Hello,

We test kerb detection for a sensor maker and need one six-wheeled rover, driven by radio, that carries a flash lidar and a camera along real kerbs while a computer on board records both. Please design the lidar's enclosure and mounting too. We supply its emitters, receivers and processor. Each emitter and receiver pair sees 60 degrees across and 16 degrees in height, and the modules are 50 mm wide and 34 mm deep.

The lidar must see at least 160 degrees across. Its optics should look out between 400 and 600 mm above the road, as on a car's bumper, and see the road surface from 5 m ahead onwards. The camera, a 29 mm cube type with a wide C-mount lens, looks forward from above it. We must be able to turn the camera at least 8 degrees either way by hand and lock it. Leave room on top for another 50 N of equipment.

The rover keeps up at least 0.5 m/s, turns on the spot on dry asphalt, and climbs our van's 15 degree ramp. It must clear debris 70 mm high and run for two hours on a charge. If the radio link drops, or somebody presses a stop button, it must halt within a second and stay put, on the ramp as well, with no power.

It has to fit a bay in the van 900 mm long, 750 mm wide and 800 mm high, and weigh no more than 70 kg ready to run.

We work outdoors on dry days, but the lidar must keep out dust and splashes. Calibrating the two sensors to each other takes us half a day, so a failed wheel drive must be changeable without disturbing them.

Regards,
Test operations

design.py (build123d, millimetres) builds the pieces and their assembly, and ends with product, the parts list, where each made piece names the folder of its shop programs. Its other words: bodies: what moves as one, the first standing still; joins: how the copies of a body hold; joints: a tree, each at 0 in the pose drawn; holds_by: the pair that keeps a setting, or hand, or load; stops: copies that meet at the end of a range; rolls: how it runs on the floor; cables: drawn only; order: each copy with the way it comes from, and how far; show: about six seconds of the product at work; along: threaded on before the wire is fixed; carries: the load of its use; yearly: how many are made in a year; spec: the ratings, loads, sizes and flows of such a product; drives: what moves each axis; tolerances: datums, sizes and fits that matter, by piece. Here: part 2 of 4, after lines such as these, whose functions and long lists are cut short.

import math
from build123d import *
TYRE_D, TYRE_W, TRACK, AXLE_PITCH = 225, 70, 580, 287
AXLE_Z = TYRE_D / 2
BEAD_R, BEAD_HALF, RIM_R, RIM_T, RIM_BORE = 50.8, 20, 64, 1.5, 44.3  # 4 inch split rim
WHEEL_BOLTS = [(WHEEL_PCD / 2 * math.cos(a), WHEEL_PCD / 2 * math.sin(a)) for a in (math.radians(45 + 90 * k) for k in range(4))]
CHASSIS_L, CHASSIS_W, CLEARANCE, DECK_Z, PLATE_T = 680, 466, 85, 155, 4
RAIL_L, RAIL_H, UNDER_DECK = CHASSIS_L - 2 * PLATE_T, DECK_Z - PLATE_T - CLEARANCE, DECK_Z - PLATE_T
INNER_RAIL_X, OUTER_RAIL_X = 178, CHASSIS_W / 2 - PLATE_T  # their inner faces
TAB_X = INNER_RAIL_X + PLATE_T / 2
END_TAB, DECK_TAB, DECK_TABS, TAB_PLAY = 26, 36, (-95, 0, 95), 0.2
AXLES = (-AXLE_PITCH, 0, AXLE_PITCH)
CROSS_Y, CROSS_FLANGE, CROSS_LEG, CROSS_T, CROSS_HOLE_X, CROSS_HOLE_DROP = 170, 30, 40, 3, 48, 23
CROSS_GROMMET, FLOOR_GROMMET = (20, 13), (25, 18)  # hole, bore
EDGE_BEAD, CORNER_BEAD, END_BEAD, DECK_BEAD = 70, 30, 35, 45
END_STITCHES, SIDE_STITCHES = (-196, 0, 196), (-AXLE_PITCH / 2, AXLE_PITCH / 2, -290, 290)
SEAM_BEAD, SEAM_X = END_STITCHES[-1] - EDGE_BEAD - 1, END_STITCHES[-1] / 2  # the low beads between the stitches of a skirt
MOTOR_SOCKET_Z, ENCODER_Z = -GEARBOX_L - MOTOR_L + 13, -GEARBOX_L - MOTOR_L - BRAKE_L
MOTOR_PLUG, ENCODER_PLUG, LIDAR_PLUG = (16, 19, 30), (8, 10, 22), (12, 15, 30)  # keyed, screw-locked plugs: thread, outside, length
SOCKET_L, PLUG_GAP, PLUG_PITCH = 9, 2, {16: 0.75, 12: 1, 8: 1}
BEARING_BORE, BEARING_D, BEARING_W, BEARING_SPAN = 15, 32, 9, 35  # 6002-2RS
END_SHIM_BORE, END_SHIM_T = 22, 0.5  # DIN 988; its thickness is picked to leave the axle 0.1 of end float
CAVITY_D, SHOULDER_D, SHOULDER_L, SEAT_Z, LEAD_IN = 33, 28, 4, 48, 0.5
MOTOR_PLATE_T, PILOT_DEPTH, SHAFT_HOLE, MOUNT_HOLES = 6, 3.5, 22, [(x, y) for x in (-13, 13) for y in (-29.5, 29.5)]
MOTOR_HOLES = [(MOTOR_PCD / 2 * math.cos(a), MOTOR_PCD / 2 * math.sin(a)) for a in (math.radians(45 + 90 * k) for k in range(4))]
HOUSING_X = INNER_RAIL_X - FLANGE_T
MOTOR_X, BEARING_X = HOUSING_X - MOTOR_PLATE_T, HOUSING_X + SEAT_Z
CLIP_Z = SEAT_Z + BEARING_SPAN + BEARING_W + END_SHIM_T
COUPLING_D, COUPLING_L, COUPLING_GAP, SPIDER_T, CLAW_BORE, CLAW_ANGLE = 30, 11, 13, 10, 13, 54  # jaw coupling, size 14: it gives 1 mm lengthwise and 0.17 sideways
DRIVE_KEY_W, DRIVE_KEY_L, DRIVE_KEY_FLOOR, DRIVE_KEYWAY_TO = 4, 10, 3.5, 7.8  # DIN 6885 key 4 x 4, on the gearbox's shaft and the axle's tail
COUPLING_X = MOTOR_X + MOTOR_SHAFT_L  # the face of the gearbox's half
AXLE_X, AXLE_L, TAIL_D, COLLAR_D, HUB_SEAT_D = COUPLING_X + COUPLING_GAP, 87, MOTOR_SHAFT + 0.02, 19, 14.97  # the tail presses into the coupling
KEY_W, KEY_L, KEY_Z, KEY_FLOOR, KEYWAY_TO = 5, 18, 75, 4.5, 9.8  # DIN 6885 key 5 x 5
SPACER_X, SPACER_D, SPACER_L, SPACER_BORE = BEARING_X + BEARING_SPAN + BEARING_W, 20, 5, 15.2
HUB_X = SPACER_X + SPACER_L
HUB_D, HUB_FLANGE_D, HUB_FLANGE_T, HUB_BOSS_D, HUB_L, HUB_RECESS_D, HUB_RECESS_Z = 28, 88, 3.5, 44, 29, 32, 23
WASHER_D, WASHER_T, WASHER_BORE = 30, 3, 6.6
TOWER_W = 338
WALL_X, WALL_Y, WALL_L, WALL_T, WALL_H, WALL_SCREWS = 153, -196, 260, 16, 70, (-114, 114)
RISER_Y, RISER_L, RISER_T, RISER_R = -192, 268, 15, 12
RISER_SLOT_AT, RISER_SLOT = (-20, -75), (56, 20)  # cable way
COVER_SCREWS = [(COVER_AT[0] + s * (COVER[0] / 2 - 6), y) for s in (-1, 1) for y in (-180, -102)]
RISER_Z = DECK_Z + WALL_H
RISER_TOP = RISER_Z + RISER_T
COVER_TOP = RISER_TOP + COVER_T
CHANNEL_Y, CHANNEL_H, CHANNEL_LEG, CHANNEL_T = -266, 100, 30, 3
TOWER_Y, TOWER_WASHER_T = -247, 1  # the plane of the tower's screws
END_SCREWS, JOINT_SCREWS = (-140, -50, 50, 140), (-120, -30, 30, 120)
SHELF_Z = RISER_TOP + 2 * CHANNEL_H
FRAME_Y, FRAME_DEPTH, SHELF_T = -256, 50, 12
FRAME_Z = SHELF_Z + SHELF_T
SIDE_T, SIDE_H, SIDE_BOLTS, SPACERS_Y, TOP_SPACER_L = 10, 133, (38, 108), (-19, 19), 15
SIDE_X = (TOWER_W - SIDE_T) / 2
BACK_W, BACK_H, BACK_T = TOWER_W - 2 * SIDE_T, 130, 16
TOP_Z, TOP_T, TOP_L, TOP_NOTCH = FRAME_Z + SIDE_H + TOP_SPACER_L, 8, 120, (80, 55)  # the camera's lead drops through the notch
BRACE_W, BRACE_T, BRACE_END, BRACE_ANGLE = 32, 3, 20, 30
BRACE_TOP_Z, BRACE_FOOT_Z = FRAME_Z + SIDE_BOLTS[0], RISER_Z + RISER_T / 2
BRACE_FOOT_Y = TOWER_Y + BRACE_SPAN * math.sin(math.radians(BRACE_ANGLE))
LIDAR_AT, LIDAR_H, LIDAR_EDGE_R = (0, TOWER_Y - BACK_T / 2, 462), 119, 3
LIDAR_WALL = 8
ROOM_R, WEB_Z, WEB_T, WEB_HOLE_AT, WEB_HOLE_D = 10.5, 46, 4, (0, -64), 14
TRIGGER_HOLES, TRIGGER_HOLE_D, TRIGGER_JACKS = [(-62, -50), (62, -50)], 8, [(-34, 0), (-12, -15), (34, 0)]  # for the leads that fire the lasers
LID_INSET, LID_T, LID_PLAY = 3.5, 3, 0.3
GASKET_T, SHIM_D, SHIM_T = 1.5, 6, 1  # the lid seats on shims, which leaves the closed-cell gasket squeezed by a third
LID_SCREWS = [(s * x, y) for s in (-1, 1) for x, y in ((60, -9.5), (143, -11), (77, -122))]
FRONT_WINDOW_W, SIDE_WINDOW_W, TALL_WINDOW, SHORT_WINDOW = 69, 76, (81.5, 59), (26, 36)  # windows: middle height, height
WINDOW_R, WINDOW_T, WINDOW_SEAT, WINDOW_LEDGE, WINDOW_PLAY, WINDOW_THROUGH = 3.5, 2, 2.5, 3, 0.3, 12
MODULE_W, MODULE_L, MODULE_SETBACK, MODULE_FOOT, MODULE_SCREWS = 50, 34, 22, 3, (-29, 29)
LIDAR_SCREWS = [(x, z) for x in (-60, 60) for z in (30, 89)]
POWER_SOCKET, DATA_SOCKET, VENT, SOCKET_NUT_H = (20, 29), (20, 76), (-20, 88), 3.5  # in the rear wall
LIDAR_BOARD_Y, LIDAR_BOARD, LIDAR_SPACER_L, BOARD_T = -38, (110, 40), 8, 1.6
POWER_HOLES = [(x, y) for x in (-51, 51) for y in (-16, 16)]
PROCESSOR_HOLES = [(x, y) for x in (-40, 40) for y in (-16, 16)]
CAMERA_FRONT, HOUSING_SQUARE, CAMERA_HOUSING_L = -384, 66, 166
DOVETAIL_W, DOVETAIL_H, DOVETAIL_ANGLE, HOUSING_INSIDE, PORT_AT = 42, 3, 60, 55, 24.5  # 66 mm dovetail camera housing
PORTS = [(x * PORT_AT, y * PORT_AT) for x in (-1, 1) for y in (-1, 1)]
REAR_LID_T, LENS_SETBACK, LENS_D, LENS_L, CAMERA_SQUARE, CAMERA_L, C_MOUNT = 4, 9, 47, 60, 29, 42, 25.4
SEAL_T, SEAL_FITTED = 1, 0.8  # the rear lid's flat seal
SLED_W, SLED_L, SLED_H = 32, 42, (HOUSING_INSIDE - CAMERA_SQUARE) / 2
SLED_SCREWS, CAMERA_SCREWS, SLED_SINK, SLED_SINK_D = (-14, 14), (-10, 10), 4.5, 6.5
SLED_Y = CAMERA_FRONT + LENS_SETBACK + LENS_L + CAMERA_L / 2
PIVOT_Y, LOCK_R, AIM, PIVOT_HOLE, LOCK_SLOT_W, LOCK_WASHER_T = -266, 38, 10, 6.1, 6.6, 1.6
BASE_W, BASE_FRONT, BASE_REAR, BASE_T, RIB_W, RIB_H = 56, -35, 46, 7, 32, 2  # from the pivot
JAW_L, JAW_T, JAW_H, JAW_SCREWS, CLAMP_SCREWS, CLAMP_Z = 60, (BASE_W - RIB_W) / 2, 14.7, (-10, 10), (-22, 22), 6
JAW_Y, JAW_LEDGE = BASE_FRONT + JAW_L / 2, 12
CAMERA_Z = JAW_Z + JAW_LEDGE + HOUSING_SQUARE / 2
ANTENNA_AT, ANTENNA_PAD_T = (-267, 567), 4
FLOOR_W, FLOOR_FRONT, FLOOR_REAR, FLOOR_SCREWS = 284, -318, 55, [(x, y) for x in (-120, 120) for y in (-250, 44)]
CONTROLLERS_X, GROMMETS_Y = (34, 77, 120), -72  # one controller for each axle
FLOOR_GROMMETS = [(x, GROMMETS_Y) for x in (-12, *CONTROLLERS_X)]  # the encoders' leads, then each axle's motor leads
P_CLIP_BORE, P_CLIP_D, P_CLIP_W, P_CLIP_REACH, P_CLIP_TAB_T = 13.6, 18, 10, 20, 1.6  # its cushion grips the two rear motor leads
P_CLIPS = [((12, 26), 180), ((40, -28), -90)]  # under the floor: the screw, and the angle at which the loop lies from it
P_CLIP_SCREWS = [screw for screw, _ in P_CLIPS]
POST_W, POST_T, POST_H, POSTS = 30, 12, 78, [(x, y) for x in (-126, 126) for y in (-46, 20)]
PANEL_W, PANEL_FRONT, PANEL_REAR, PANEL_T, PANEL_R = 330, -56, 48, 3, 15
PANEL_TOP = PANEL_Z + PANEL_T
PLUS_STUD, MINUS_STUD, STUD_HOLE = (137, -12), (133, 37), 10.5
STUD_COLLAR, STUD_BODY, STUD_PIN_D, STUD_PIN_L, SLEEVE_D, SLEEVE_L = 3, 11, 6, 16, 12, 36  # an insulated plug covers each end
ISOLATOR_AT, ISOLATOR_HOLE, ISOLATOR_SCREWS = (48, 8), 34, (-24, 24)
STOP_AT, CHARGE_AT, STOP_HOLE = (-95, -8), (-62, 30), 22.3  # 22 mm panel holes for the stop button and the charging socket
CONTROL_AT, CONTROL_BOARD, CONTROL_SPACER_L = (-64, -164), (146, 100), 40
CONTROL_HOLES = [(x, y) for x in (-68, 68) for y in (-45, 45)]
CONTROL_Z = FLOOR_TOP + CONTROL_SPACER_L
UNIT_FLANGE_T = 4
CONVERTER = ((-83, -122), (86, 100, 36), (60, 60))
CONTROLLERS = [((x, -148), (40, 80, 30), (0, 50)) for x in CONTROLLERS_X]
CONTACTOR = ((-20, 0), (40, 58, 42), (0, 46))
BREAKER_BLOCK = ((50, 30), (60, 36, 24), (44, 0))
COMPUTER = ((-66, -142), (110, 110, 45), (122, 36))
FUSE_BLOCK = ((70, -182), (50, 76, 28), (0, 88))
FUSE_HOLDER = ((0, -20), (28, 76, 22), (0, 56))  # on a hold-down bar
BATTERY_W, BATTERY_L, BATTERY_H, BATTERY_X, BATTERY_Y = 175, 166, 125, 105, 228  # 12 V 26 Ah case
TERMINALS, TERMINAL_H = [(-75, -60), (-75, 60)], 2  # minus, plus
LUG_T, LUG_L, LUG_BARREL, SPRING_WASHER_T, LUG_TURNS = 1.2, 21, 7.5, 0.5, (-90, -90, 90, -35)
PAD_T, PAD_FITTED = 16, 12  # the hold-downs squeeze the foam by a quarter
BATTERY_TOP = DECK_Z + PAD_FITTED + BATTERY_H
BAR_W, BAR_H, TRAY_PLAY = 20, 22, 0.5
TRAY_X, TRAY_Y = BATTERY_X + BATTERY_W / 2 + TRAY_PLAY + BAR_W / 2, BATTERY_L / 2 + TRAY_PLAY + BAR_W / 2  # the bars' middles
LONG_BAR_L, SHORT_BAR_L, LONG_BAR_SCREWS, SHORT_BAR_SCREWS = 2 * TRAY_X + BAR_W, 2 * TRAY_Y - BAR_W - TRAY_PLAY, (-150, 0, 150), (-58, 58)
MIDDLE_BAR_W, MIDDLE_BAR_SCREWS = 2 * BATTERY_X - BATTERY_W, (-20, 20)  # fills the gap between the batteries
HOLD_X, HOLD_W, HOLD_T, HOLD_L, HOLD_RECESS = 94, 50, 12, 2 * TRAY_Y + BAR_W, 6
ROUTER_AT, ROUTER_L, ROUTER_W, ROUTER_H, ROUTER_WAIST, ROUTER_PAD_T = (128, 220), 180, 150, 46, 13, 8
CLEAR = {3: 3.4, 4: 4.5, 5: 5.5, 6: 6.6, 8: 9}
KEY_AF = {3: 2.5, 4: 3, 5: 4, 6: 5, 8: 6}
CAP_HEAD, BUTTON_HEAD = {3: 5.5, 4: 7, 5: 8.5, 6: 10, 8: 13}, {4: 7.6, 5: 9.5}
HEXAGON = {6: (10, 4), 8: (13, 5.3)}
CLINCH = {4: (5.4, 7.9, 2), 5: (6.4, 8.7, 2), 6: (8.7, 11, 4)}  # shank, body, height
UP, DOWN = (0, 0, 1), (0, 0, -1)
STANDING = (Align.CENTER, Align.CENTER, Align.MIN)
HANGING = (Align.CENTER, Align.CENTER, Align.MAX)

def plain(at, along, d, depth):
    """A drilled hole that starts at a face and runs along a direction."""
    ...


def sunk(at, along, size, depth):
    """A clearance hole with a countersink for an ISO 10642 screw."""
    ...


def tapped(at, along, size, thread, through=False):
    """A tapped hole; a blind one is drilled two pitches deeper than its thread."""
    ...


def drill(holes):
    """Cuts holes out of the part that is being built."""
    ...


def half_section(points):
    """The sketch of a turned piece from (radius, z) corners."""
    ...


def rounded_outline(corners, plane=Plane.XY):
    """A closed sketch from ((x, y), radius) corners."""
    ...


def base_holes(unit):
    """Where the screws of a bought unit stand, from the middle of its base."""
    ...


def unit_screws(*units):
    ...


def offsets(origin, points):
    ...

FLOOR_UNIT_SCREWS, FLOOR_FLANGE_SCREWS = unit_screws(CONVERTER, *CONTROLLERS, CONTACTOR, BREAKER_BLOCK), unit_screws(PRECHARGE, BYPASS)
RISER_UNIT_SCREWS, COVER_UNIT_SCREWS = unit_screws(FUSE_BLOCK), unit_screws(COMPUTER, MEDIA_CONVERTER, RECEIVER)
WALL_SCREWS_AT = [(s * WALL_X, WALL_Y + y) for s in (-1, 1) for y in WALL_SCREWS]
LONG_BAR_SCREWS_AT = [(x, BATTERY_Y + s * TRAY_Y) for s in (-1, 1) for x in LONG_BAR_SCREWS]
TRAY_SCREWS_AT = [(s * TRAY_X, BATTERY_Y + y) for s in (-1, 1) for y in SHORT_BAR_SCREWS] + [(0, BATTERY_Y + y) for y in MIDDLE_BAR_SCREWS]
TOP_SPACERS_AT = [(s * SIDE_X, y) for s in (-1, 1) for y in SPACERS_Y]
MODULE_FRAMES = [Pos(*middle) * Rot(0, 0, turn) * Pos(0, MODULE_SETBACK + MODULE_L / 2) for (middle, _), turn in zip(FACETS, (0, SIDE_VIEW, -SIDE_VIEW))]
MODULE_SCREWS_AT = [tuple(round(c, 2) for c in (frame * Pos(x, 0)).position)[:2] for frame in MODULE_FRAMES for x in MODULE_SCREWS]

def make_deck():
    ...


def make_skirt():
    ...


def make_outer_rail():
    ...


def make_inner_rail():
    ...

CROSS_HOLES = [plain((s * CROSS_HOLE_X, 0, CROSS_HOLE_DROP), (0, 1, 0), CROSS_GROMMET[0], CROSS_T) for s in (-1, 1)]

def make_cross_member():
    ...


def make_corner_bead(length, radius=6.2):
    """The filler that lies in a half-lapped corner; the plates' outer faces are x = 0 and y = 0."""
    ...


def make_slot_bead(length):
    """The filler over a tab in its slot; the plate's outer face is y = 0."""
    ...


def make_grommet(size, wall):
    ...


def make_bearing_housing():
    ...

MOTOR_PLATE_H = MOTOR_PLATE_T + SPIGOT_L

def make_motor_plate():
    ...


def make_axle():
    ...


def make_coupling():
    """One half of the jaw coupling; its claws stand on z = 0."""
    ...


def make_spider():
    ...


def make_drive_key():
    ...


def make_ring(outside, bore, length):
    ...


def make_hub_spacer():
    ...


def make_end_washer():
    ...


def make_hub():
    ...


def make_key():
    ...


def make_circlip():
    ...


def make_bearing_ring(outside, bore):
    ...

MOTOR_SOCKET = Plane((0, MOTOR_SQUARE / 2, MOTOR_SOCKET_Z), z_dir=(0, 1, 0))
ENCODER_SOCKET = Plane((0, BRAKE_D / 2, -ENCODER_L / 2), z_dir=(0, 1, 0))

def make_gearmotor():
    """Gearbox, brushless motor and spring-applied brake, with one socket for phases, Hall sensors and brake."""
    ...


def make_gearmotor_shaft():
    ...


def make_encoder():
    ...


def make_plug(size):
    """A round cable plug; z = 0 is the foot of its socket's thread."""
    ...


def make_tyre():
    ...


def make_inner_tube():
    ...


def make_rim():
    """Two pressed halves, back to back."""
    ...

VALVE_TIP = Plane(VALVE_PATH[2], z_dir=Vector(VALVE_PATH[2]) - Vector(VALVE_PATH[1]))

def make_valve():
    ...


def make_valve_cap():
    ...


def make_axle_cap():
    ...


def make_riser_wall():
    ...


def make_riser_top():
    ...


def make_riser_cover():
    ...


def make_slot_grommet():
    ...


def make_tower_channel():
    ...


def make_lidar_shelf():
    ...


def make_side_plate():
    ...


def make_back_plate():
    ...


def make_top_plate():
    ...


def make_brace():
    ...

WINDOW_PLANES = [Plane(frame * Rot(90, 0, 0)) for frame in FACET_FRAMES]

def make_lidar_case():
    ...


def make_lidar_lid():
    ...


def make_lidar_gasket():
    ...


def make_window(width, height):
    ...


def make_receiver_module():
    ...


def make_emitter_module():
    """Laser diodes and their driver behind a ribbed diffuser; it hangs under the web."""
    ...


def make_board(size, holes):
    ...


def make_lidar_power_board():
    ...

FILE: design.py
def make_lidar_processor():
    with BuildPart() as module:
        add(make_board((90, LIDAR_BOARD[1]), PROCESSOR_HOLES))
        with Locations((0, 2, BOARD_T)):
            Box(26, 20, 4, align=STANDING)
            with GridLocations(4.8, 0, 6, 1):
                Box(2, 20, 12, align=STANDING)
        with Locations(*[(x, y, BOARD_T) for x, y in ((-24, -15), (0, -15), (24, -15), (-24, 12), (24, 12))]):
            Box(12, 6, 7, align=STANDING)  # keyed sockets
        with Locations(*[(*p, BOARD_T) for p in TRIGGER_JACKS]):
            Cylinder(2, 7, align=STANDING)  # coaxial trigger outputs
    return module.part


def make_lidar_socket():
    with BuildPart() as panel_socket:
        Cylinder(6, LIDAR_WALL, align=HANGING)
        extrude(hexagon(15), SOCKET_NUT_H)
        Cylinder(LIDAR_PLUG[0] / 2, SOCKET_NUT_H + SOCKET_L, align=STANDING)
    return panel_socket.part


def make_gland(size, across, height):
    with BuildPart() as gland:
        revolve(half_section([(0, -8), (size / 2, -8), (size / 2, 5.5), (across * 0.56, 5.5), (across * 0.56, height - 5), (size / 2, height), (0, height)]))
        with BuildSketch():
            RegularPolygon(across / 2, 6, major_radius=False)
        extrude(amount=3.5)
        Hole(size / 4)
    return gland.part


def make_vent():
    with BuildPart() as vent:
        Cylinder(6, 6, align=HANGING)
        with BuildSketch():
            RegularPolygon(8, 6, major_radius=False)
        extrude(amount=6)
    return vent.part


# ---- Camera: the housing's z runs from its front to its rear, and y is up

def make_camera_housing():
    body, flank = HOUSING_SQUARE / 2 - DOVETAIL_H, DOVETAIL_H / math.tan(math.radians(DOVETAIL_ANGLE))
    with BuildPart() as housing:
        with BuildSketch() as section:
            Rectangle(2 * body, 2 * body)
            chamfer(section.vertices(), 2)
            with PolarLocations(0, 4):
                Polygon((body, flank - DOVETAIL_W / 2), (HOUSING_SQUARE / 2, -DOVETAIL_W / 2), (HOUSING_SQUARE / 2, -14), (HOUSING_SQUARE / 2 - 0.5, -13.5), (HOUSING_SQUARE / 2 - 0.5, 13.5),
                        (HOUSING_SQUARE / 2, 14), (HOUSING_SQUARE / 2, DOVETAIL_W / 2), (body, DOVETAIL_W / 2 - flank), align=None)
            RectangleRounded(HOUSING_INSIDE, 38, 2, mode=Mode.SUBTRACT)
            RectangleRounded(38, HOUSING_INSIDE, 2, mode=Mode.SUBTRACT)
            Circle(29.5 - 2.5, mode=Mode.SUBTRACT)
            with Locations(*PORTS):
                Circle(2, mode=Mode.SUBTRACT)
            with PolarLocations(PORT_AT * math.sqrt(2) - 5, 4, start_angle=45):
                Rectangle(10, 1.8, mode=Mode.SUBTRACT)  # the screw ports are open to the inside
        extrude(amount=CAMERA_HOUSING_L)
        drill([sunk((0, 0.5 - HOUSING_SQUARE / 2, SLED_Y + y - CAMERA_FRONT), (0, 1, 0), 4, 5) for y in SLED_SCREWS])
    return housing.part


def make_camera_plate(thickness, opening):
    with BuildPart() as plate:
        with BuildSketch():
            RectangleRounded(HOUSING_SQUARE - 2 * DOVETAIL_H, HOUSING_SQUARE - 2 * DOVETAIL_H, 4)
            Circle(opening / 2, mode=Mode.SUBTRACT)
            with Locations(*PORTS):
                Circle(CLEAR[4] / 2, mode=Mode.SUBTRACT)
        extrude(amount=thickness)
    return plate.part


def make_camera():
    with BuildPart() as camera:
        Box(CAMERA_SQUARE, CAMERA_SQUARE, CAMERA_L, align=STANDING)
        chamfer(camera.edges().filter_by(Axis.Z), 1)
        with Locations((0, 0, CAMERA_L)):
            Box(16, 14, 8, align=STANDING)  # Ethernet socket
        Cylinder(C_MOUNT / 2, 5, align=STANDING, mode=Mode.SUBTRACT)
        drill([plain((x, -CAMERA_SQUARE / 2, CAMERA_L / 2), (0, 1, 0), 3, 5) for x in CAMERA_SCREWS])
    return camera.part


def make_lens():
    r = LENS_D / 2
    with BuildPart() as lens:
        revolve(half_section([(0, 5), (17, 5), (17, 3), (r - 2, 3), (r - 2, 0), (r, 0), (r, 12), (19, 18), (19, 30), (20, 30), (20, 38), (17, 40), (17, LENS_L - 4),
                              (14, LENS_L), (C_MOUNT / 2, LENS_L), (C_MOUNT / 2, LENS_L + 4), (0, LENS_L + 4)]))
    return lens.part


def make_lens_glass():
    with BuildPart() as glass:
        with BuildSketch(Plane.XZ):
            with BuildLine():
                Polyline((0, -1), (0, 5), (16.9, 5), (16.9, 3))
                TangentArc((0, -1), (16.9, 3), tangent=(1, 0))
            make_face()
        revolve()
    return glass.part


SLED_HOLES = [plain((x, 0, 0), UP, CLEAR[3], SLED_H) for x in CAMERA_SCREWS] + [tapped((0, y, 0), UP, 4, 8.5) for y in SLED_SCREWS]


def make_camera_sled():
    with BuildPart() as sled:
        Box(SLED_W, SLED_L, SLED_H, align=STANDING)
        drill(SLED_HOLES)
        with Locations(*[(x, 0) for x in CAMERA_SCREWS]):
            Cylinder(SLED_SINK_D / 2, SLED_SINK, align=STANDING, mode=Mode.SUBTRACT)
    return sled.part


JAW_SCREWS_AT = [(RIB_W / 2 + JAW_T / 2, JAW_Y + y) for y in JAW_SCREWS]
BASE_HOLES = [sunk((*p, 0), UP, 4, BASE_T) for p in JAW_SCREWS_AT] + [tapped((0, y, 0), UP, 6, BASE_T + RIB_H, through=True) for y in (LOCK_R, 0)]


def make_camera_base():
    with BuildPart() as base:
        with Locations((0, (BASE_FRONT + BASE_REAR) / 2)):
            Box(BASE_W, BASE_REAR - BASE_FRONT, BASE_T, align=STANDING)
            Box(RIB_W, BASE_REAR - BASE_FRONT, BASE_T + RIB_H, align=STANDING)  # the jaws' heels bear on this rib
        drill(BASE_HOLES)
    return base.part


JAW_TOE = (DOVETAIL_W - RIB_W) / 2
JAW_LIP = JAW_TOE - (JAW_H - JAW_LEDGE) / math.tan(math.radians(DOVETAIL_ANGLE))
FIXED_JAW_HOLES = [tapped((x, 0, CLAMP_Z), (0, 1, 0), 4, 7.5) for x in CLAMP_SCREWS] + [tapped((x, JAW_T / 2, 0), UP, 4, 6.5) for x in JAW_SCREWS]
LOOSE_JAW_HOLES = [plain((x, 0, CLAMP_Z), (0, 1, 0), CLEAR[4], JAW_T) for x in CLAMP_SCREWS]


def make_jaw(holes):
    with BuildPart() as jaw:
        with BuildSketch(Plane.YZ):
            Polygon((0, 0), (JAW_T, 0), (JAW_T, JAW_H), (JAW_LIP, JAW_H), (JAW_TOE, JAW_LEDGE), (0, JAW_LEDGE), align=None)
        extrude(amount=JAW_L / 2, both=True)
        drill(holes)
    return jaw.part


def make_fixed_jaw():
    return make_jaw(FIXED_JAW_HOLES)


def make_loose_jaw():
    return make_jaw(LOOSE_JAW_HOLES)


def make_antenna():
    """x runs to the rear and y up, from a point in the lower part of its pad."""
    with BuildPart() as antenna:
        with BuildSketch():
            with BuildLine():
                Spline((-3, -5), (-10, 4), (-7, 20), (4, 33), (11, 47), (13, 55))
                ThreePointArc((13, 55), (16, 57), (19, 54))
                Spline((19, 54), (20, 40), (20, 27), (13, 9), (5, -5))
                Line((5, -5), (-3, -5))
            make_face()
        extrude(amount=11)
        with BuildSketch():
            with Locations((-4, 9)):
                Ellipse(12, 18)
        extrude(amount=5)
        with Locations((9, 49, 2)):
            Cylinder(5.5, 7, align=STANDING)
        with Locations(Plane((1, -3, 7), z_dir=(0, -1, 0))):
            Cylinder(2.5, 16, align=STANDING)
            for k in range(4):
                with Locations((0, 0, 3.5 * k)):
                    Cylinder(3.9 - 0.2 * k, 2.5, align=STANDING)
        with Locations((15.5, 48, 11), (1, 18, 11), (-3, 4, 11)):
            Cylinder(1.3, 1.5, align=HANGING, mode=Mode.SUBTRACT)  # the shell's screws
    return antenna.part


def make_pad(length, width, thickness):
    with BuildPart() as pad:
        Box(length, width, thickness, align=STANDING)
    return pad.part


# ---- Electronics floor and switch shelf

FLOOR_HOLES = ([tapped((*p, PLATE_T), DOWN, 4, PLATE_T, through=True) for p in FLOOR_SCREWS + FLOOR_FLANGE_SCREWS + P_CLIP_SCREWS]
               + [plain((*p, PLATE_T), DOWN, CLEAR[3], PLATE_T) for p in offsets(CONTROL_AT, CONTROL_HOLES)])


def make_electronics_floor():
    with BuildPart() as floor:
        with BuildSketch():
            with Locations((0, (FLOOR_FRONT + FLOOR_REAR) / 2)):
                RectangleRounded(FLOOR_W, FLOOR_REAR - FLOOR_FRONT, 2)
            for places, d in ((FLOOR_GROMMETS, FLOOR_GROMMET[0]), (POSTS, CLEAR[5]), (FLOOR_UNIT_SCREWS, CLEAR[4])):
                with Locations(*places):
                    Circle(d / 2, mode=Mode.SUBTRACT)
        extrude(amount=PLATE_T)
        drill(FLOOR_HOLES)
    return floor.part


def make_p_clip():
    """A cushioned cable clip; its origin is the screw, on the face that it is fixed to."""
    with BuildPart() as clip:
        with BuildSketch(Plane.XZ):
            with Locations((P_CLIP_REACH, 0)):
                Rectangle(P_CLIP_REACH + P_CLIP_W / 2, P_CLIP_TAB_T, align=(Align.MAX, Align.MIN))
            with Locations((P_CLIP_REACH, P_CLIP_D / 2)):
                Circle(P_CLIP_D / 2)
                Circle(P_CLIP_BORE / 2, mode=Mode.SUBTRACT)
        extrude(amount=P_CLIP_W / 2, both=True)
        Hole(CLEAR[4] / 2)
    return clip.part


POST_HOLES = [tapped((0, 0, z), along, 5, 10.5) for z, along in ((0, UP), (POST_H, DOWN))]


def make_post():
    with BuildPart() as post:
        Box(POST_W, POST_T, POST_H, align=STANDING)
        drill(POST_HOLES)
    return post.part


ISOLATOR_SCREWS_AT = offsets(ISOLATOR_AT, [(x, 0) for x in ISOLATOR_SCREWS])
PANEL_NUT_HOLES = [plain((*p, PANEL_T), DOWN, CLINCH[4][0], PANEL_T) for p in ISOLATOR_SCREWS_AT]


def make_switch_shelf():
    with BuildPart() as shelf:
        with BuildSketch():
            with Locations((0, (PANEL_FRONT + PANEL_REAR) / 2)):
                RectangleRounded(PANEL_W, PANEL_REAR - PANEL_FRONT, PANEL_R)
            for places, d in ((POSTS, CLEAR[5]), ([PLUS_STUD, MINUS_STUD], STUD_HOLE), ([ISOLATOR_AT], ISOLATOR_HOLE), ([STOP_AT, CHARGE_AT], STOP_HOLE)):
                with Locations(*places):
                    Circle(d / 2, mode=Mode.SUBTRACT)
        extrude(amount=PANEL_T)
        drill(PANEL_NUT_HOLES)
    return shelf.part


def unit_body(unit, height=None):
    """The case of a bought unit, with the tapped holes in its base."""
    width, length, full = unit[1]
    with BuildPart() as case:
        with BuildSketch():
            RectangleRounded(width, length, 2)
        extrude(amount=height or full)
        drill([plain((*p, 0), UP, 4, 7) for p in base_holes(unit)])
    return case.part


def flanged_body(unit, height=None):
    """The case of a bought unit that is screwed down from above."""
    width, length, full = unit[1]
    with BuildPart() as case:
        with BuildSketch():
            RectangleRounded(width, length, 2)
        extrude(amount=height or full)
        with BuildSketch():
            RectangleRounded(*[max(pitch + 12, 20) for pitch in unit[2]], 2)
        extrude(amount=UNIT_FLANGE_T)
        drill([plain((*p, UNIT_FLANGE_T), DOWN, CLEAR[4], UNIT_FLANGE_T) for p in base_holes(unit)])
    return case.part


def make_converter():
    width, length, height = CONVERTER[1]
    with BuildPart() as unit:
        add(unit_body(CONVERTER))
        with Locations((0, -length / 2, 0)):
            with GridLocations(12.3, 0, 6, 1):
                Box(2, 8, 9, align=STANDING, mode=Mode.SUBTRACT)  # air slots
        with Locations((width / 2, 0, 6)):
            with GridLocations(0, 5, 1, 18):
                Box(8, 2.5, height, align=STANDING, mode=Mode.SUBTRACT)  # cooling ribs
        with Locations((0, length / 2 + 5, 8)):
            Box(50, 10, 14, align=STANDING)  # terminal strip
    return unit.part


def make_motor_controller():
    width, length, height = CONTROLLERS[0][1]
    with BuildPart() as unit:
        add(unit_body(CONTROLLERS[0], 10))
        with Locations((0, -12, 0.5 * height + 5)):
            with GridLocations(7, 0, 6, 1):
                Box(2, 52, height - 10)  # heat sink
        with Locations((0, length / 2 - 7, 10)):
            Box(width - 4, 14, 18, align=STANDING)  # keyed sockets for two motors and the supply
        with Locations((0, length / 2 - 18, 10)):
            Box(width - 12, 8, 8, align=STANDING)  # command sockets, in and on
    return unit.part


def make_breaker_block():
    height = BREAKER_BLOCK[1][2]
    with BuildPart() as unit:
        add(unit_body(BREAKER_BLOCK, height - 6))
        with Locations((0, -6, 0.75 * height)):
            with GridLocations(18, 0, 3, 1):
                Box(12, 20, 0.5 * height)  # breakers
    return unit.part


def make_contactor():
    height = CONTACTOR[1][2]
    with BuildPart() as unit:
        add(unit_body(CONTACTOR, 10))
        Cylinder(19, height, align=STANDING)
        with Locations((-11, 0, height), (11, 0, height)):
            Cylinder(3, 10, align=STANDING)
    return unit.part


def make_computer():
    width, length, height = COMPUTER[1]
    with BuildPart() as unit:
        add(flanged_body(COMPUTER))
        with Locations((0, 0, height)):
            with GridLocations(7, 0, 15, 1):
                Box(4, length, 16, mode=Mode.SUBTRACT)  # cooling ribs
        with Locations(*[(width / 2, y, 18) for y in (-40, -20, 0, 20, 40)]):
            Box(4, 14, 12, mode=Mode.SUBTRACT)  # sockets
    return unit.part


def make_fuse_block():
    width, length, height = FUSE_BLOCK[1]
    with BuildPart() as unit:
        add(flanged_body(FUSE_BLOCK, 14))
        with Locations((0, 0, 14)):
            with GridLocations(0, 12, 1, 6):
                Box(19, 5, height - 14, align=STANDING)  # blade fuses
            with GridLocations(width - 12, 12, 2, 6):
                Cylinder(3.5, 3, align=STANDING)  # branch and return terminals
    return unit.part


def make_fuse_holder():
    width, length, height = FUSE_HOLDER[1]
    with BuildPart() as unit:
        with BuildSketch():
            RectangleRounded(width, length, 4)
        extrude(amount=UNIT_FLANGE_T)
        Box(width - 4, 42, height, align=STANDING)
        drill([plain((*p, UNIT_FLANGE_T), DOWN, CLEAR[4], UNIT_FLANGE_T) for p in base_holes(FUSE_HOLDER)])
    return unit.part


def make_isolator():
    with BuildPart() as switch:
        with BuildSketch():
            SlotOverall(60, 14)
            Circle(19)
        extrude(amount=UNIT_FLANGE_T)
        Cylinder(ISOLATOR_HOLE / 2 - 0.5, 26, align=HANGING)
        with Locations((-9, 0, -26), (9, 0, -26)):
            Cylinder(3, 10, align=HANGING)
        Cylinder(7, 10, align=STANDING)
        Cylinder(3.5, 24, align=STANDING)
        with Locations((0, 0, 24)):
            Sphere(5)
        drill([plain((x, 0, UNIT_FLANGE_T), DOWN, CLEAR[4], UNIT_FLANGE_T) for x in ISOLATOR_SCREWS])
    return switch.part


def make_stop_button():
    with BuildPart() as button:
        revolve(rounded_outline([((0, -34), 0), ((9.5, -34), 0), ((9.5, -14), 0), ((11, -14), 0), ((11, 0), 0), ((15, 0), 0), ((15, 8), 2), ((9, 8), 0), ((9, 18), 0),
                                 ((20, 20), 0), ((20, 30), 6), ((0, 32), 0)], Plane.XZ))
    return button.part


def make_charging_socket():
    with BuildPart() as panel_socket:
        revolve(rounded_outline([((0, -25), 0), ((9.5, -25), 0), ((9.5, -14), 0), ((11, -14), 0), ((11, 0), 0), ((14, 0), 0), ((14, 3), 0), ((12.5, 3), 0), ((12.5, 12), 2), ((0, 12), 0)], Plane.XZ))
    return panel_socket.part


def make_power_stud():
    """A contact pin in an insulating body."""
    pin, top, bottom = STUD_PIN_D / 2, STUD_COLLAR + STUD_PIN_L, -STUD_BODY - STUD_PIN_L
    with BuildPart() as stud:
        revolve(half_section([(0, bottom), (pin - LEAD_IN, bottom), (pin, bottom + LEAD_IN), (pin, -STUD_BODY), (5, -STUD_BODY), (5, 0), (8, 0), (8, STUD_COLLAR), (pin, STUD_COLLAR),
                              (pin, top - LEAD_IN), (pin - LEAD_IN, top), (0, top)]))
    return stud.part


def make_stud_plug():
    """A sprung socket contact, crimped to its lead and sleeved to its mouth."""
    with BuildPart() as plug:
        Cylinder(SLEEVE_D / 2, SLEEVE_L, align=STANDING)
        chamfer(plug.edges().sort_by(Axis.Z)[-1], 3, 1)
        Cylinder(STUD_PIN_D / 2 - 0.02, STUD_PIN_L + 1, align=STANDING, mode=Mode.SUBTRACT)
    return plug.part


# ---- Batteries

def make_battery():
    with BuildPart() as battery:
        for inset, height in ((1, BATTERY_H - 22), (0, BATTERY_H - 8), (2, BATTERY_H)):
            with BuildSketch(Plane.XY.offset(0 if inset else BATTERY_H - 21)):
                RectangleRounded(BATTERY_W - 2 * inset, BATTERY_L - 2 * inset, 4)
            extrude(amount=height if inset else 13)
        with Locations(*[(*p, BATTERY_H) for p in TERMINALS]):
            Cylinder(6, TERMINAL_H, align=STANDING)
        drill([plain((*p, BATTERY_H + TERMINAL_H), DOWN, 5, 10) for p in TERMINALS])
    return battery.part


def make_cable_lug():
    with BuildPart() as lug:
        with BuildSketch():
            Circle(5.5)
            Rectangle(LUG_L / 2, LUG_BARREL - 1, align=(Align.MIN, Align.CENTER))
            Circle(2.65, mode=Mode.SUBTRACT)
        extrude(amount=LUG_T)
        with Locations(Plane((LUG_L, 0, LUG_BARREL / 2 - 0.5), z_dir=(-1, 0, 0))):
            Cylinder(LUG_BARREL / 2, 12, align=STANDING)
    return lug.part


def make_terminal_boot():
    """A hood over post, screw and lug that grips the screw's head."""
    head = LUG_T + SPRING_WASHER_T
    with BuildPart() as boot:
        with BuildSketch(Plane.XY.offset(-TERMINAL_H)):
            Circle(8.5)
            Rectangle(LUG_L + 3, LUG_BARREL + 4, align=(Align.MIN, Align.CENTER))
        extrude(amount=TERMINAL_H + 9)
        fillet(boot.faces().sort_by(Axis.Z)[-1].edges(), 1.5)
        with Locations((0, 0, -TERMINAL_H)):
            Cylinder(6.5, TERMINAL_H + head + 0.3, align=STANDING, mode=Mode.SUBTRACT)
            Cylinder(CAP_HEAD[5] / 2 - 0.1, TERMINAL_H + head + 5.3, align=STANDING, mode=Mode.SUBTRACT)
            with Locations((5.5, 0)):
                Box(LUG_L, LUG_BARREL + 1, TERMINAL_H + LUG_BARREL, align=(Align.MIN, Align.CENTER, Align.MIN), mode=Mode.SUBTRACT)
    return boot.part


def make_battery_pad():
    with BuildPart() as pad:
        Box(BATTERY_W - 1, BATTERY_L - 1, PAD_T, align=STANDING)
    return pad.part


LONG_BAR_HOLES = [tapped((x, 0, 0), UP, 6, 14) for x in LONG_BAR_SCREWS] + [tapped((s * HOLD_X, 0, BAR_H), DOWN, 6, BAR_H, through=True) for s in (-1, 1)]
SHORT_BAR_HOLES = [plain((x, 0, BAR_H), DOWN, CLEAR[6], BAR_H) for x in SHORT_BAR_SCREWS]
MIDDLE_BAR_HOLES = [plain((x, 0, BAR_H), DOWN, CLEAR[6], BAR_H) for x in MIDDLE_BAR_SCREWS]


def make_tray_bar(length, holes, width=BAR_W):
    with BuildPart() as bar:
        Box(length, width, BAR_H, align=STANDING)
        drill(holes)
    return bar.part


def make_long_tray_bar():
    return make_tray_bar(LONG_BAR_L, LONG_BAR_HOLES)


def make_short_tray_bar():
    return make_tray_bar(SHORT_BAR_L, SHORT_BAR_HOLES)


def make_middle_tray_bar():
    return make_tray_bar(SHORT_BAR_L, MIDDLE_BAR_HOLES, MIDDLE_BAR_W)


HOLD_HOLES = ([plain((s * TRAY_Y, 0, 0), UP, CLEAR[6], HOLD_T) for s in (-1, 1)]
              + [tapped((y, x, HOLD_RECESS), UP, 4, HOLD_T - HOLD_RECESS, through=True) for x, y in unit_screws(FUSE_HOLDER)])


def make_hold_down():
    with BuildPart() as bar:
        Box(HOLD_L, HOLD_W, HOLD_T, align=STANDING)
        Box(BATTERY_L + 2 * TRAY_PLAY, HOLD_W, HOLD_RECESS, align=STANDING, mode=Mode.SUBTRACT)  # sits over the battery's lid
        drill(HOLD_HOLES)
    return bar.part


def router_plan(inset, z):
    x, y = ROUTER_L / 2, ROUTER_W / 2 - inset
    return rounded_outline([((x - inset / 5, -y), 6), ((x - inset / 5, y), 6), ((-39, y), 10), ((inset - x, y - 25), 10), ((inset - x, 25 - y), 10), ((-39, -y), 10)], Plane.XY.offset(z))

def make_router():
    with BuildPart() as router:
        loft([router_plan(14, 0), router_plan(1, ROUTER_WAIST - 1)], ruled=True)
        extrude(router_plan(1, ROUTER_WAIST - 1), 1)
        extrude(router_plan(0, ROUTER_WAIST), ROUTER_H)
        with Locations(Pos(0, 0, ROUTER_H - 400) * Rot(90, 0, 0)):
            Sphere(400, mode=Mode.INTERSECT)
        fillet(router.faces().filter_by(GeomType.SPHERE)[0].edges(), 2.5)
        with BuildSketch(Plane.XY.offset(ROUTER_H - 3.5)):
            Ellipse(46, 30)
            Ellipse(42, 26, mode=Mode.SUBTRACT)
        extrude(amount=5, mode=Mode.SUBTRACT)  # groove round the crown
        with Locations((16, 8 - ROUTER_W / 2, 6.5), (16, ROUTER_W / 2 - 8, 6.5)):
            with GridLocations(8, 0, 13, 1):
                Box(4, 9, 5, mode=Mode.SUBTRACT)  # vents
        with BuildSketch(Plane.YZ.offset(ROUTER_L / 2)):
            with Locations((-42, 20)):
                Circle(3.5)  # DC jack
            with Locations((-2, 22.5)):
                Rectangle(16, 8)  # USB
            with Locations((42, 23)):
                RectangleRounded(9, 8, 2)  # button
        extrude(amount=-4, mode=Mode.SUBTRACT)
    return router.part


# ---- Standard parts

def socket(z, across, depth):
    """Sinks a hexagon socket into the part that is being built."""
    corners = [(across / math.sqrt(3) * math.cos(k * math.pi / 3), across / math.sqrt(3) * math.sin(k * math.pi / 3), z) for k in range(6)]
    add(Solid.extrude(Face(Wire.make_polygon(corners)), (0, 0, -depth)), mode=Mode.SUBTRACT)


def shank(d, length):
    return [(0, -length), (0.4 * d, -length), (d / 2, 0.1 * d - length)]


def make_cap_screw(d, length):
    r = CAP_HEAD[d] / 2
    with BuildPart() as screw:
        revolve(half_section([*shank(d, length), (d / 2, 0), (r, 0), (r, 0.9 * d), (0.9 * r, d), (0, d)]))
        socket(d, KEY_AF[d], 0.55 * d)
    return screw.part


def make_button_screw(d, length):
    r = BUTTON_HEAD[d] / 2
    with BuildPart() as screw:
        revolve(half_section([*shank(d, length), (d / 2, 0), (r, 0), (r, 0.08 * d), (0.9 * r, 0.22 * d), (0.45 * r, 0.55 * d), (0, 0.55 * d)]))
        socket(0.55 * d, KEY_AF[d - 1], 0.35 * d)
    return screw.part


def make_sunk_screw(d, length):
    with BuildPart() as screw:
        revolve(half_section([*shank(d, length), (d / 2, -0.62 * d), (1.12 * d, 0), (0, 0)]))
        socket(0, 2 * d / 3, 0.44 * d)
    return screw.part


def make_set_screw(d, length):
    with BuildPart() as screw:
        revolve(half_section([*shank(d, length), (d / 2, 0), (0, 0)]))
        socket(0, d / 2, 0.52 * d)
    return screw.part


def hexagon(across):
    with BuildSketch() as outline:
        RegularPolygon(across / 2, 6, major_radius=False)
    return outline.sketch


def make_hex_bolt(d, length):
    across, height = HEXAGON[d]
    with BuildPart() as bolt:
        extrude(hexagon(across), height)
        revolve(half_section([(0, 0), (across, 0), (across / 2, height), (0, height)]), mode=Mode.INTERSECT)
        revolve(half_section([*shank(d, length), (d / 2, 0), (0, 0)]))
    return bolt.part


def make_nut(d, across, height, collar=0):
    with BuildPart() as nut:
        extrude(hexagon(across), height)
        Cylinder(0.47 * across, height + collar, align=STANDING)
        Hole(d / 2)
    return nut.part


def make_clinch_nut(d):
    spigot, body, height = CLINCH[d]
    with BuildPart() as nut:
        revolve(half_section([(d / 2, -0.9), (spigot / 2, -0.9), (spigot / 2, 0), (body / 2, 0), (body / 2, height), (d / 2, height)]))
    return nut.part


def make_spacer(d, length, stud=True):
    """Hexagon spacer, tapped at the top; below it has a stud or a second tapped hole."""
    with BuildPart() as spacer:
        extrude(hexagon(CAP_HEAD[d]), length)
        if stud:
            Cylinder(d / 2, 2 * d - 1, align=HANGING)
        else:
            Cylinder(d / 2, 3 * d - 2.5, align=STANDING, mode=Mode.SUBTRACT)
        with Locations((0, 0, length)):
            Cylinder(d / 2, 3 * d - 2.5, align=HANGING, mode=Mode.SUBTRACT)
    return spacer.part


# ---- Places

def frame_at(origin, z_dir=UP, x_dir=None):
    return Plane(origin=origin, x_dir=x_dir, z_dir=z_dir).location


def on_top(points, z):
    return [Pos(x, y, z) for x, y in points]


def from_below(points, z):
    return [Pos(x, y, z) * Rot(180, 0, 0) for x, y in points]


def turned_round(*places):
    """The places, and the same again half a turn round the rover's middle."""
    return [*places, *[Rot(0, 0, 180) * place for place in places]]


def placed(piece, places):
    return [place * piece for place in places]


WHEEL_SIDES = [(s, y) for s in (1, -1) for y in AXLES]
WHEEL_NAMES = [f"{side} {axle} wheel" for side in ("left", "right") for axle in ("front", "middle", "rear")]
DRIVES = [frame_at((0, y, AXLE_Z), (s, 0, 0), DOWN) for s, y in WHEEL_SIDES]
VALVE_TURNS = (0, 0, -90, 0, 0, 0)
MOTORS = [drive * Pos(0, 0, MOTOR_X) * Rot(0, 0, 0 if s * (GROMMETS_Y - y) > 0 else 180) for drive, (s, y) in zip(DRIVES, WHEEL_SIDES)]  # the sockets face the grommets
ENCODERS = [motor * Pos(0, 0, ENCODER_Z) for motor in MOTORS]
MOTOR_PLUGS_AT, ENCODER_PLUGS_AT = [motor * MOTOR_SOCKET.location for motor in MOTORS], [encoder * ENCODER_SOCKET.location for encoder in ENCODERS]


def on_drives(x, *places):
    """Places on each of the six wheel axes, x from the middle."""
    return [drive * Pos(0, 0, x) * place for drive in DRIVES for place in places or [Pos()]]


def on_wheels(*places):
    return [drive * Pos(0, 0, TRACK / 2) * Rot(0, 0, turn) * place for drive, turn in zip(DRIVES, VALVE_TURNS) for place in places or [Pos()]]


def on_lidar(places):
    return [Pos(*LIDAR_AT) * place for place in places]


def on_lidar_rear(points):
    return on_lidar([frame_at((x, 0, z), (0, 1, 0)) for x, z in points])


def on_windows(facets, window):
    return on_lidar([WINDOW_PLANES[k].location * Pos(0, window[0], -WINDOW_SEAT) for k in facets])


def along_camera(distance):
    return frame_at((0, CAMERA_FRONT + distance, CAMERA_Z), (0, 1, 0), (-1, 0, 0))


MID_RAIL_Z = CLEARANCE + RAIL_H / 2
BOTH_ENDS = [Pos(), Pos(0, 0, LIDAR_H) * Rot(0, 180, 0)]  # the lidar's bottom and top
CROSS_MEMBERS = turned_round(frame_at((0, CROSS_Y, UNDER_DECK), DOWN, (-1, 0, 0)))
BATTERIES = [Pos(s * BATTERY_X, BATTERY_Y, DECK_Z + PAD_FITTED) * Rot(0, 0, 90 - 90 * s) for s in (1, -1)]
LUGS = [post * Rot(0, 0, turn) for post, turn in zip([battery * Pos(*p, BATTERY_H + TERMINAL_H) for battery in BATTERIES for p in TERMINALS], LUG_TURNS)]
BRACE_MIDDLE = ((TOWER_Y + BRACE_FOOT_Y) / 2, (BRACE_TOP_Z + BRACE_FOOT_Z) / 2)
BRACE_WAY = (0, math.sin(math.radians(BRACE_ANGLE)), -math.cos(math.radians(BRACE_ANGLE)))
CAMERA_BASE = Pos(0, PIVOT_Y, TOP_Z + TOP_T)
LOCK_SCREWS_AT = [(0, PIVOT_Y + LOCK_R), (0, PIVOT_Y)]  # one runs in the arc slot, the other is the pivot
CAMERA_REAR = CAMERA_HOUSING_L + SEAL_FITTED + REAR_LID_T
SLED_Z = CAMERA_Z - HOUSING_INSIDE / 2
POWER_BOARD_Z, PROCESSOR_Z = WEB_Z - LIDAR_SPACER_L, WEB_Z + WEB_T + LIDAR_SPACER_L
POWER_SPACERS_AT, PROCESSOR_SPACERS_AT = offsets((0, LIDAR_BOARD_Y), POWER_HOLES), offsets((0, LIDAR_BOARD_Y), PROCESSOR_HOLES)
FUSE_AT = (-HOLD_X + FUSE_HOLDER[0][0], BATTERY_Y + FUSE_HOLDER[0][1])
ROUTER_Z = BATTERY_TOP + ROUTER_PAD_T
LIDAR_SOCKETS = on_lidar_rear([POWER_SOCKET, DATA_SOCKET])
LIDAR_PLUGS_AT = [place * Pos(0, 0, SOCKET_NUT_H) for place in LIDAR_SOCKETS]
P_CLIPS_AT = [Pos(*screw, DECK_Z) * Rot(0, 0, turn) * Rot(180, 0, 0) for screw, turn in P_CLIPS]
PLUS_PLUGS, MINUS_PLUGS = [on_top([stud], PANEL_TOP + STUD_COLLAR) + from_below([stud], PANEL_TOP - STUD_BODY) for stud in (PLUS_STUD, MINUS_STUD)]

if __name__ == "__main__":
    assembly = Compound(children=[
        Pos(0, 0, UNDER_DECK) * make_deck(),  # Deck-1
        *placed(make_skirt(), turned_round(frame_at((0, -RAIL_L / 2, MID_RAIL_Z), (0, -1, 0), (1, 0, 0)))),  # Skirt
        *placed(make_outer_rail(), turned_round(frame_at((OUTER_RAIL_X, 0, MID_RAIL_Z), (1, 0, 0), (0, 1, 0)))),  # Outer rail
        *placed(make_inner_rail(), turned_round(frame_at((INNER_RAIL_X, 0, MID_RAIL_Z), (1, 0, 0), (0, 1, 0)))),  # Inner rail
        *placed(make_cross_member(), CROSS_MEMBERS),  # Cross member
        *placed(make_corner_bead(EDGE_BEAD), turned_round(*[frame_at((x, -CHASSIS_L / 2, DECK_Z), (-1, 0, 0), (0, -1, 0)) for x in END_STITCHES], *[frame_at((CHASSIS_W / 2, y, DECK_Z), (0, -1, 0), (1, 0, 0)) for y in SIDE_STITCHES])),  # Edge weld
        *placed(make_corner_bead(SEAM_BEAD, 4.6), turned_round(*[frame_at((s * SEAM_X, -CHASSIS_L / 2, DECK_Z), (-1, 0, 0), (0, -1, 0)) for s in (-1, 1)])),  # Seam weld
        *placed(make_corner_bead(CORNER_BEAD), turned_round(*[frame_at((s * CHASSIS_W / 2, CHASSIS_L / 2, MID_RAIL_Z), (0, 0, s), (s, 0, 0)) for s in (1, -1)])),  # Corner weld
        *placed(make_slot_bead(END_BEAD), turned_round(*[Pos(s * TAB_X, CHASSIS_L / 2, MID_RAIL_Z) for s in (1, -1)])),  # Skirt weld
        *placed(make_slot_bead(DECK_BEAD), turned_round(*[Pos(TAB_X, y, DECK_Z) * Rot(90, 0, 0) for y in DECK_TABS])),  # Deck weld
        *placed(make_clinch_nut(6), on_drives(INNER_RAIL_X + PLATE_T, *on_top(MOUNT_HOLES, 0))),  # Rail nut
        *placed(make_clinch_nut(6), from_below(TRAY_SCREWS_AT, UNDER_DECK)),  # Deck nut
        *placed(make_grommet(CROSS_GROMMET, CROSS_T), [member * frame_at(h["at"], h["along"]) for member in CROSS_MEMBERS for h in CROSS_HOLES]),  # Cross member grommet

        *placed(make_bearing_housing(), on_drives(HOUSING_X)),  # Bearing housing
        *placed(make_bearing_ring(BEARING_D, 20.6), on_drives(BEARING_X, Pos(), Pos(0, 0, BEARING_SPAN))),  # Bearing outer ring
        *placed(make_bearing_ring(20.4, BEARING_BORE), on_drives(BEARING_X, Pos(), Pos(0, 0, BEARING_SPAN))),  # Bearing inner ring
        *placed(make_ring(BEARING_D - 0.1, END_SHIM_BORE, END_SHIM_T), on_drives(HOUSING_X + CLIP_Z - END_SHIM_T)),  # Bearing shim
        *placed(make_circlip(), on_drives(HOUSING_X + CLIP_Z)),  # Circlip
        *placed(make_axle(), on_drives(AXLE_X)),  # Axle
        *placed(make_drive_key(), on_drives(AXLE_X + DRIVE_KEY_L / 2, Pos(DRIVE_KEY_FLOOR, 0))),  # Coupling key
        *placed(make_coupling(), on_drives(COUPLING_X, Pos(), Pos(0, 0, COUPLING_GAP) * Rot(180, 0, 0))),  # Coupling
        *placed(make_spider(), on_drives(COUPLING_X + (COUPLING_GAP - SPIDER_T) / 2)),  # Coupling spider
        *placed(make_set_screw(4, 6), on_drives(COUPLING_X - COUPLING_L / 2, frame_at((DRIVE_KEY_FLOOR + DRIVE_KEY_W + 6, 0, 0), (1, 0, 0)))),  # Set screw thread lock
        *placed(make_motor_plate(), on_drives(MOTOR_X)),  # Motor plate
        *placed(make_gearmotor(), MOTORS),  # Gearmotor
        *placed(make_gearmotor_shaft(), on_drives(MOTOR_X)),  # Gearmotor shaft
        *placed(make_encoder(), ENCODERS),  # Encoder
        *placed(make_plug(MOTOR_PLUG), MOTOR_PLUGS_AT),  # Motor plug
        *placed(make_plug(ENCODER_PLUG), ENCODER_PLUGS_AT),  # Encoder plug
        *placed(make_sunk_screw(5, 16), on_drives(MOTOR_X + MOTOR_PLATE_H, *on_top(MOTOR_HOLES, 0))),  # Motor screw thread lock
        *placed(make_cap_screw(6, 25), on_drives(MOTOR_X, *from_below(MOUNT_HOLES, 0))),  # Mount screw
        *placed(make_hub_spacer(), on_drives(SPACER_X)),  # Hub spacer
        *placed(make_key(), on_drives(AXLE_X + KEY_Z, Pos(KEY_FLOOR, 0))),  # Key
        *placed(make_hub(), on_drives(HUB_X)),  # Hub
        *placed(make_end_washer(), on_drives(HUB_X + HUB_RECESS_Z)),  # End washer
        *placed(make_hex_bolt(6, 16), on_drives(HUB_X + HUB_RECESS_Z + WASHER_T)),  # Axle screw thread lock
        *placed(make_axle_cap(), on_drives(HUB_X + HUB_RECESS_Z + WASHER_T)),  # Axle cap
        *placed(make_tyre(), on_wheels()),  # Tyre
        *placed(make_inner_tube(), on_wheels()),  # Inner tube
        *placed(make_rim(), on_wheels()),  # Split rim
        *placed(make_valve(), on_wheels()),  # Valve
        *placed(make_valve_cap(), on_wheels(VALVE_TIP.location)),  # Valve cap
        *placed(make_hex_bolt(8, 20), on_drives(TRACK / 2, *on_top(WHEEL_BOLTS, RIM_T))),  # Wheel bolt
        *placed(make_nut(8, 13, 6.8, 2.4), on_drives(TRACK / 2, *from_below(WHEEL_BOLTS, -RIM_T - HUB_FLANGE_T))),  # Wheel nut

        *placed(make_riser_wall(), [Pos(s * WALL_X, WALL_Y, DECK_Z) * Rot(0, 0, 90) for s in (-1, 1)]),  # Riser wall
        *placed(make_cap_screw(6, 16), from_below(WALL_SCREWS_AT + LONG_BAR_SCREWS_AT, UNDER_DECK)),  # Deck screw thread lock
        Pos(0, RISER_Y, RISER_Z) * make_riser_top(),  # Riser top-1
        Pos(*RISER_SLOT_AT, RISER_Z) * make_slot_grommet(),  # Slot grommet-1
        *placed(make_sunk_screw(6, 25), on_top(WALL_SCREWS_AT, RISER_TOP)),  # Riser screw
        Pos(0, 0, RISER_TOP) * make_riser_cover(),  # Riser cover-1
        *placed(make_clinch_nut(4), from_below(COVER_UNIT_SCREWS, RISER_TOP)),  # Cover nut
        *placed(make_button_screw(4, 10), on_top(COVER_SCREWS, COVER_TOP)),  # Cover screw
        *placed(make_tower_channel(), [frame_at((0, CHANNEL_Y, RISER_TOP + k * CHANNEL_H), (0, 1, 0), (-1, 0, 0)) for k in (0.5, 1.5)]),  # Tower channel
        *placed(make_clinch_nut(5), [Pos(x, TOWER_Y, RISER_TOP + k * CHANNEL_H + CHANNEL_T) for k, row in enumerate((END_SCREWS, JOINT_SCREWS)) for x in row]),  # Channel nut
        *placed(make_ring(10, 5.3, TOWER_WASHER_T), from_below([(x, TOWER_Y) for x in END_SCREWS], SHELF_Z - CHANNEL_T)),  # Tower washer
        *placed(make_cap_screw(5, 25), [place for z in (RISER_Z, SHELF_Z - CHANNEL_T - TOWER_WASHER_T) for place in from_below([(x, TOWER_Y) for x in END_SCREWS], z)]),  # Tower screw
        *placed(make_button_screw(5, 10), from_below([(x, TOWER_Y) for x in JOINT_SCREWS], RISER_TOP + CHANNEL_H - CHANNEL_T)),  # Channel screw
        Pos(0, FRAME_Y, SHELF_Z) * make_lidar_shelf(),  # Lidar shelf-1
        frame_at((0, TOWER_Y + BACK_T / 2, FRAME_Z + BACK_H / 2), (0, -1, 0), (1, 0, 0)) * make_back_plate(),  # Back plate-1
        *placed(make_side_plate(), [frame_at((s * SIDE_X + SIDE_T / 2, FRAME_Y, FRAME_Z + SIDE_H / 2), (-1, 0, 0), UP) for s in (-1, 1)]),  # Side plate
        *placed(make_brace(), [frame_at((s * TOWER_W / 2, *BRACE_MIDDLE), (s, 0, 0), BRACE_WAY) for s in (-1, 1)]),  # Brace
        *placed(make_cap_screw(8, 25), [frame_at((s * (TOWER_W / 2 + over), TOWER_Y, FRAME_Z + z), (s, 0, 0)) for s in (-1, 1) for z, over in zip(SIDE_BOLTS, (BRACE_T, 0))]),  # Frame screw
        *placed(make_cap_screw(8, 20), [frame_at((s * (TOWER_W / 2 + BRACE_T), BRACE_FOOT_Y, BRACE_FOOT_Z), (s, 0, 0)) for s in (-1, 1)]),  # Brace screw thread lock
        *placed(make_spacer(4, TOP_SPACER_L), on_top(offsets((0, FRAME_Y), TOP_SPACERS_AT), FRAME_Z + SIDE_H)),  # Top spacer
        Pos(0, FRAME_Y, TOP_Z) * make_top_plate(),  # Top plate-1
        *placed(make_button_screw(4, 16), on_top(offsets((0, FRAME_Y), TOP_SPACERS_AT), TOP_Z + TOP_T)),  # Top plate screw
        frame_at((TOWER_W / 2, *ANTENNA_AT), (1, 0, 0), (0, 1, 0)) * make_pad(24, 32, ANTENNA_PAD_T),  # Antenna pad-1
        frame_at((TOWER_W / 2 + ANTENNA_PAD_T, *ANTENNA_AT), (1, 0, 0), (0, 1, 0)) * make_antenna(),  # Antenna-1

        Pos(*LIDAR_AT) * make_lidar_case(),  # Lidar case-1
        *placed(make_lidar_gasket(), on_lidar([end * Pos(0, 0, LID_T) for end in BOTH_ENDS])),  # Lidar gasket
        *placed(make_ring(SHIM_D, 3.1, SHIM_T), on_lidar([end * place for end in BOTH_ENDS for place in on_top(LID_SCREWS, LID_T)])),  # Lid shim
        *placed(make_lidar_lid(), on_lidar([end * Pos(0, 0, LID_T) * Rot(0, 180, 0) for end in BOTH_ENDS])),  # Lidar lid
        *placed(make_sunk_screw(3, 10), on_lidar([end * place for end in BOTH_ENDS for place in from_below(LID_SCREWS, 0)])),  # Lid screw
        *placed(make_window(FRONT_WINDOW_W, TALL_WINDOW[1]), on_windows([0], TALL_WINDOW)),  # Front receiver window
        *placed(make_window(FRONT_WINDOW_W, SHORT_WINDOW[1]), on_windows([0], SHORT_WINDOW)),  # Front emitter window
        *placed(make_window(SIDE_WINDOW_W, TALL_WINDOW[1]), on_windows([1, 2], TALL_WINDOW)),  # Side receiver window
        *placed(make_window(SIDE_WINDOW_W, SHORT_WINDOW[1]), on_windows([1, 2], SHORT_WINDOW)),  # Side emitter window
        *placed(make_receiver_module(), on_lidar([frame * Pos(0, 0, WEB_Z + WEB_T) for frame in MODULE_FRAMES])),  # Lidar receiver
        *placed(make_emitter_module(), on_lidar([frame * Pos(0, 0, WEB_Z) for frame in MODULE_FRAMES])),  # Lidar emitter
        *placed(make_cap_screw(3, 12), on_lidar(from_below(MODULE_SCREWS_AT, WEB_Z - MODULE_FOOT))),  # Module screw
        *placed(make_spacer(3, LIDAR_SPACER_L), on_lidar(from_below(POWER_SPACERS_AT, WEB_Z) + on_top(PROCESSOR_SPACERS_AT, WEB_Z + WEB_T))),  # Lidar board spacer
        Pos(*LIDAR_AT) * Pos(0, LIDAR_BOARD_Y, POWER_BOARD_Z) * Rot(0, 180, 0) * make_lidar_power_board(),  # Lidar power board-1
        Pos(*LIDAR_AT) * Pos(0, LIDAR_BOARD_Y + 2, WEB_Z + WEB_T) * make_pad(36, 24, LIDAR_SPACER_L),  # Gap filler-1
        Pos(*LIDAR_AT) * Pos(0, LIDAR_BOARD_Y, PROCESSOR_Z) * make_lidar_processor(),  # Lidar processor-1
        *placed(make_cap_screw(3, 6), on_lidar(from_below(POWER_SPACERS_AT, POWER_BOARD_Z - BOARD_T) + on_top(PROCESSOR_SPACERS_AT, PROCESSOR_Z + BOARD_T)) + on_top(offsets(CONTROL_AT, CONTROL_HOLES), CONTROL_Z + BOARD_T)),  # Board screw
        *placed(make_lidar_socket(), LIDAR_SOCKETS),  # Lidar socket
        *placed(make_plug(LIDAR_PLUG), LIDAR_PLUGS_AT),  # Lidar plug
        *placed(make_vent(), on_lidar_rear([VENT])),  # Lidar vent
        *placed(make_cap_screw(6, 25), [Pos(0, BACK_T, 0) * place for place in on_lidar_rear(LIDAR_SCREWS)]),  # Lidar screw

        CAMERA_BASE * make_camera_base(),  # Camera base-1
        *placed(make_ring(12, 6.4, LOCK_WASHER_T), from_below(LOCK_SCREWS_AT, TOP_Z)),  # Lock washer
        *placed(make_hex_bolt(6, 20), from_below(LOCK_SCREWS_AT, TOP_Z - LOCK_WASHER_T)),  # Lock screw
        CAMERA_BASE * Pos(RIB_W / 2, JAW_Y, BASE_T) * Rot(0, 0, -90) * make_fixed_jaw(),  # Fixed jaw-1
        CAMERA_BASE * Pos(-RIB_W / 2, JAW_Y, BASE_T) * Rot(0, 0, 90) * make_loose_jaw(),  # Loose jaw-1
        *placed(make_sunk_screw(4, 12), [CAMERA_BASE * place for place in from_below(JAW_SCREWS_AT, 0)] + from_below([(0, SLED_Y + y) for y in SLED_SCREWS], CAMERA_Z + 0.5 - HOUSING_SQUARE / 2)),  # Camera mount screw
        *placed(make_cap_screw(4, 50), [CAMERA_BASE * frame_at((-BASE_W / 2, JAW_Y + y, BASE_T + CLAMP_Z), (-1, 0, 0)) for y in CLAMP_SCREWS]),  # Clamp screw
        along_camera(0) * make_camera_housing(),  # Camera housing-1
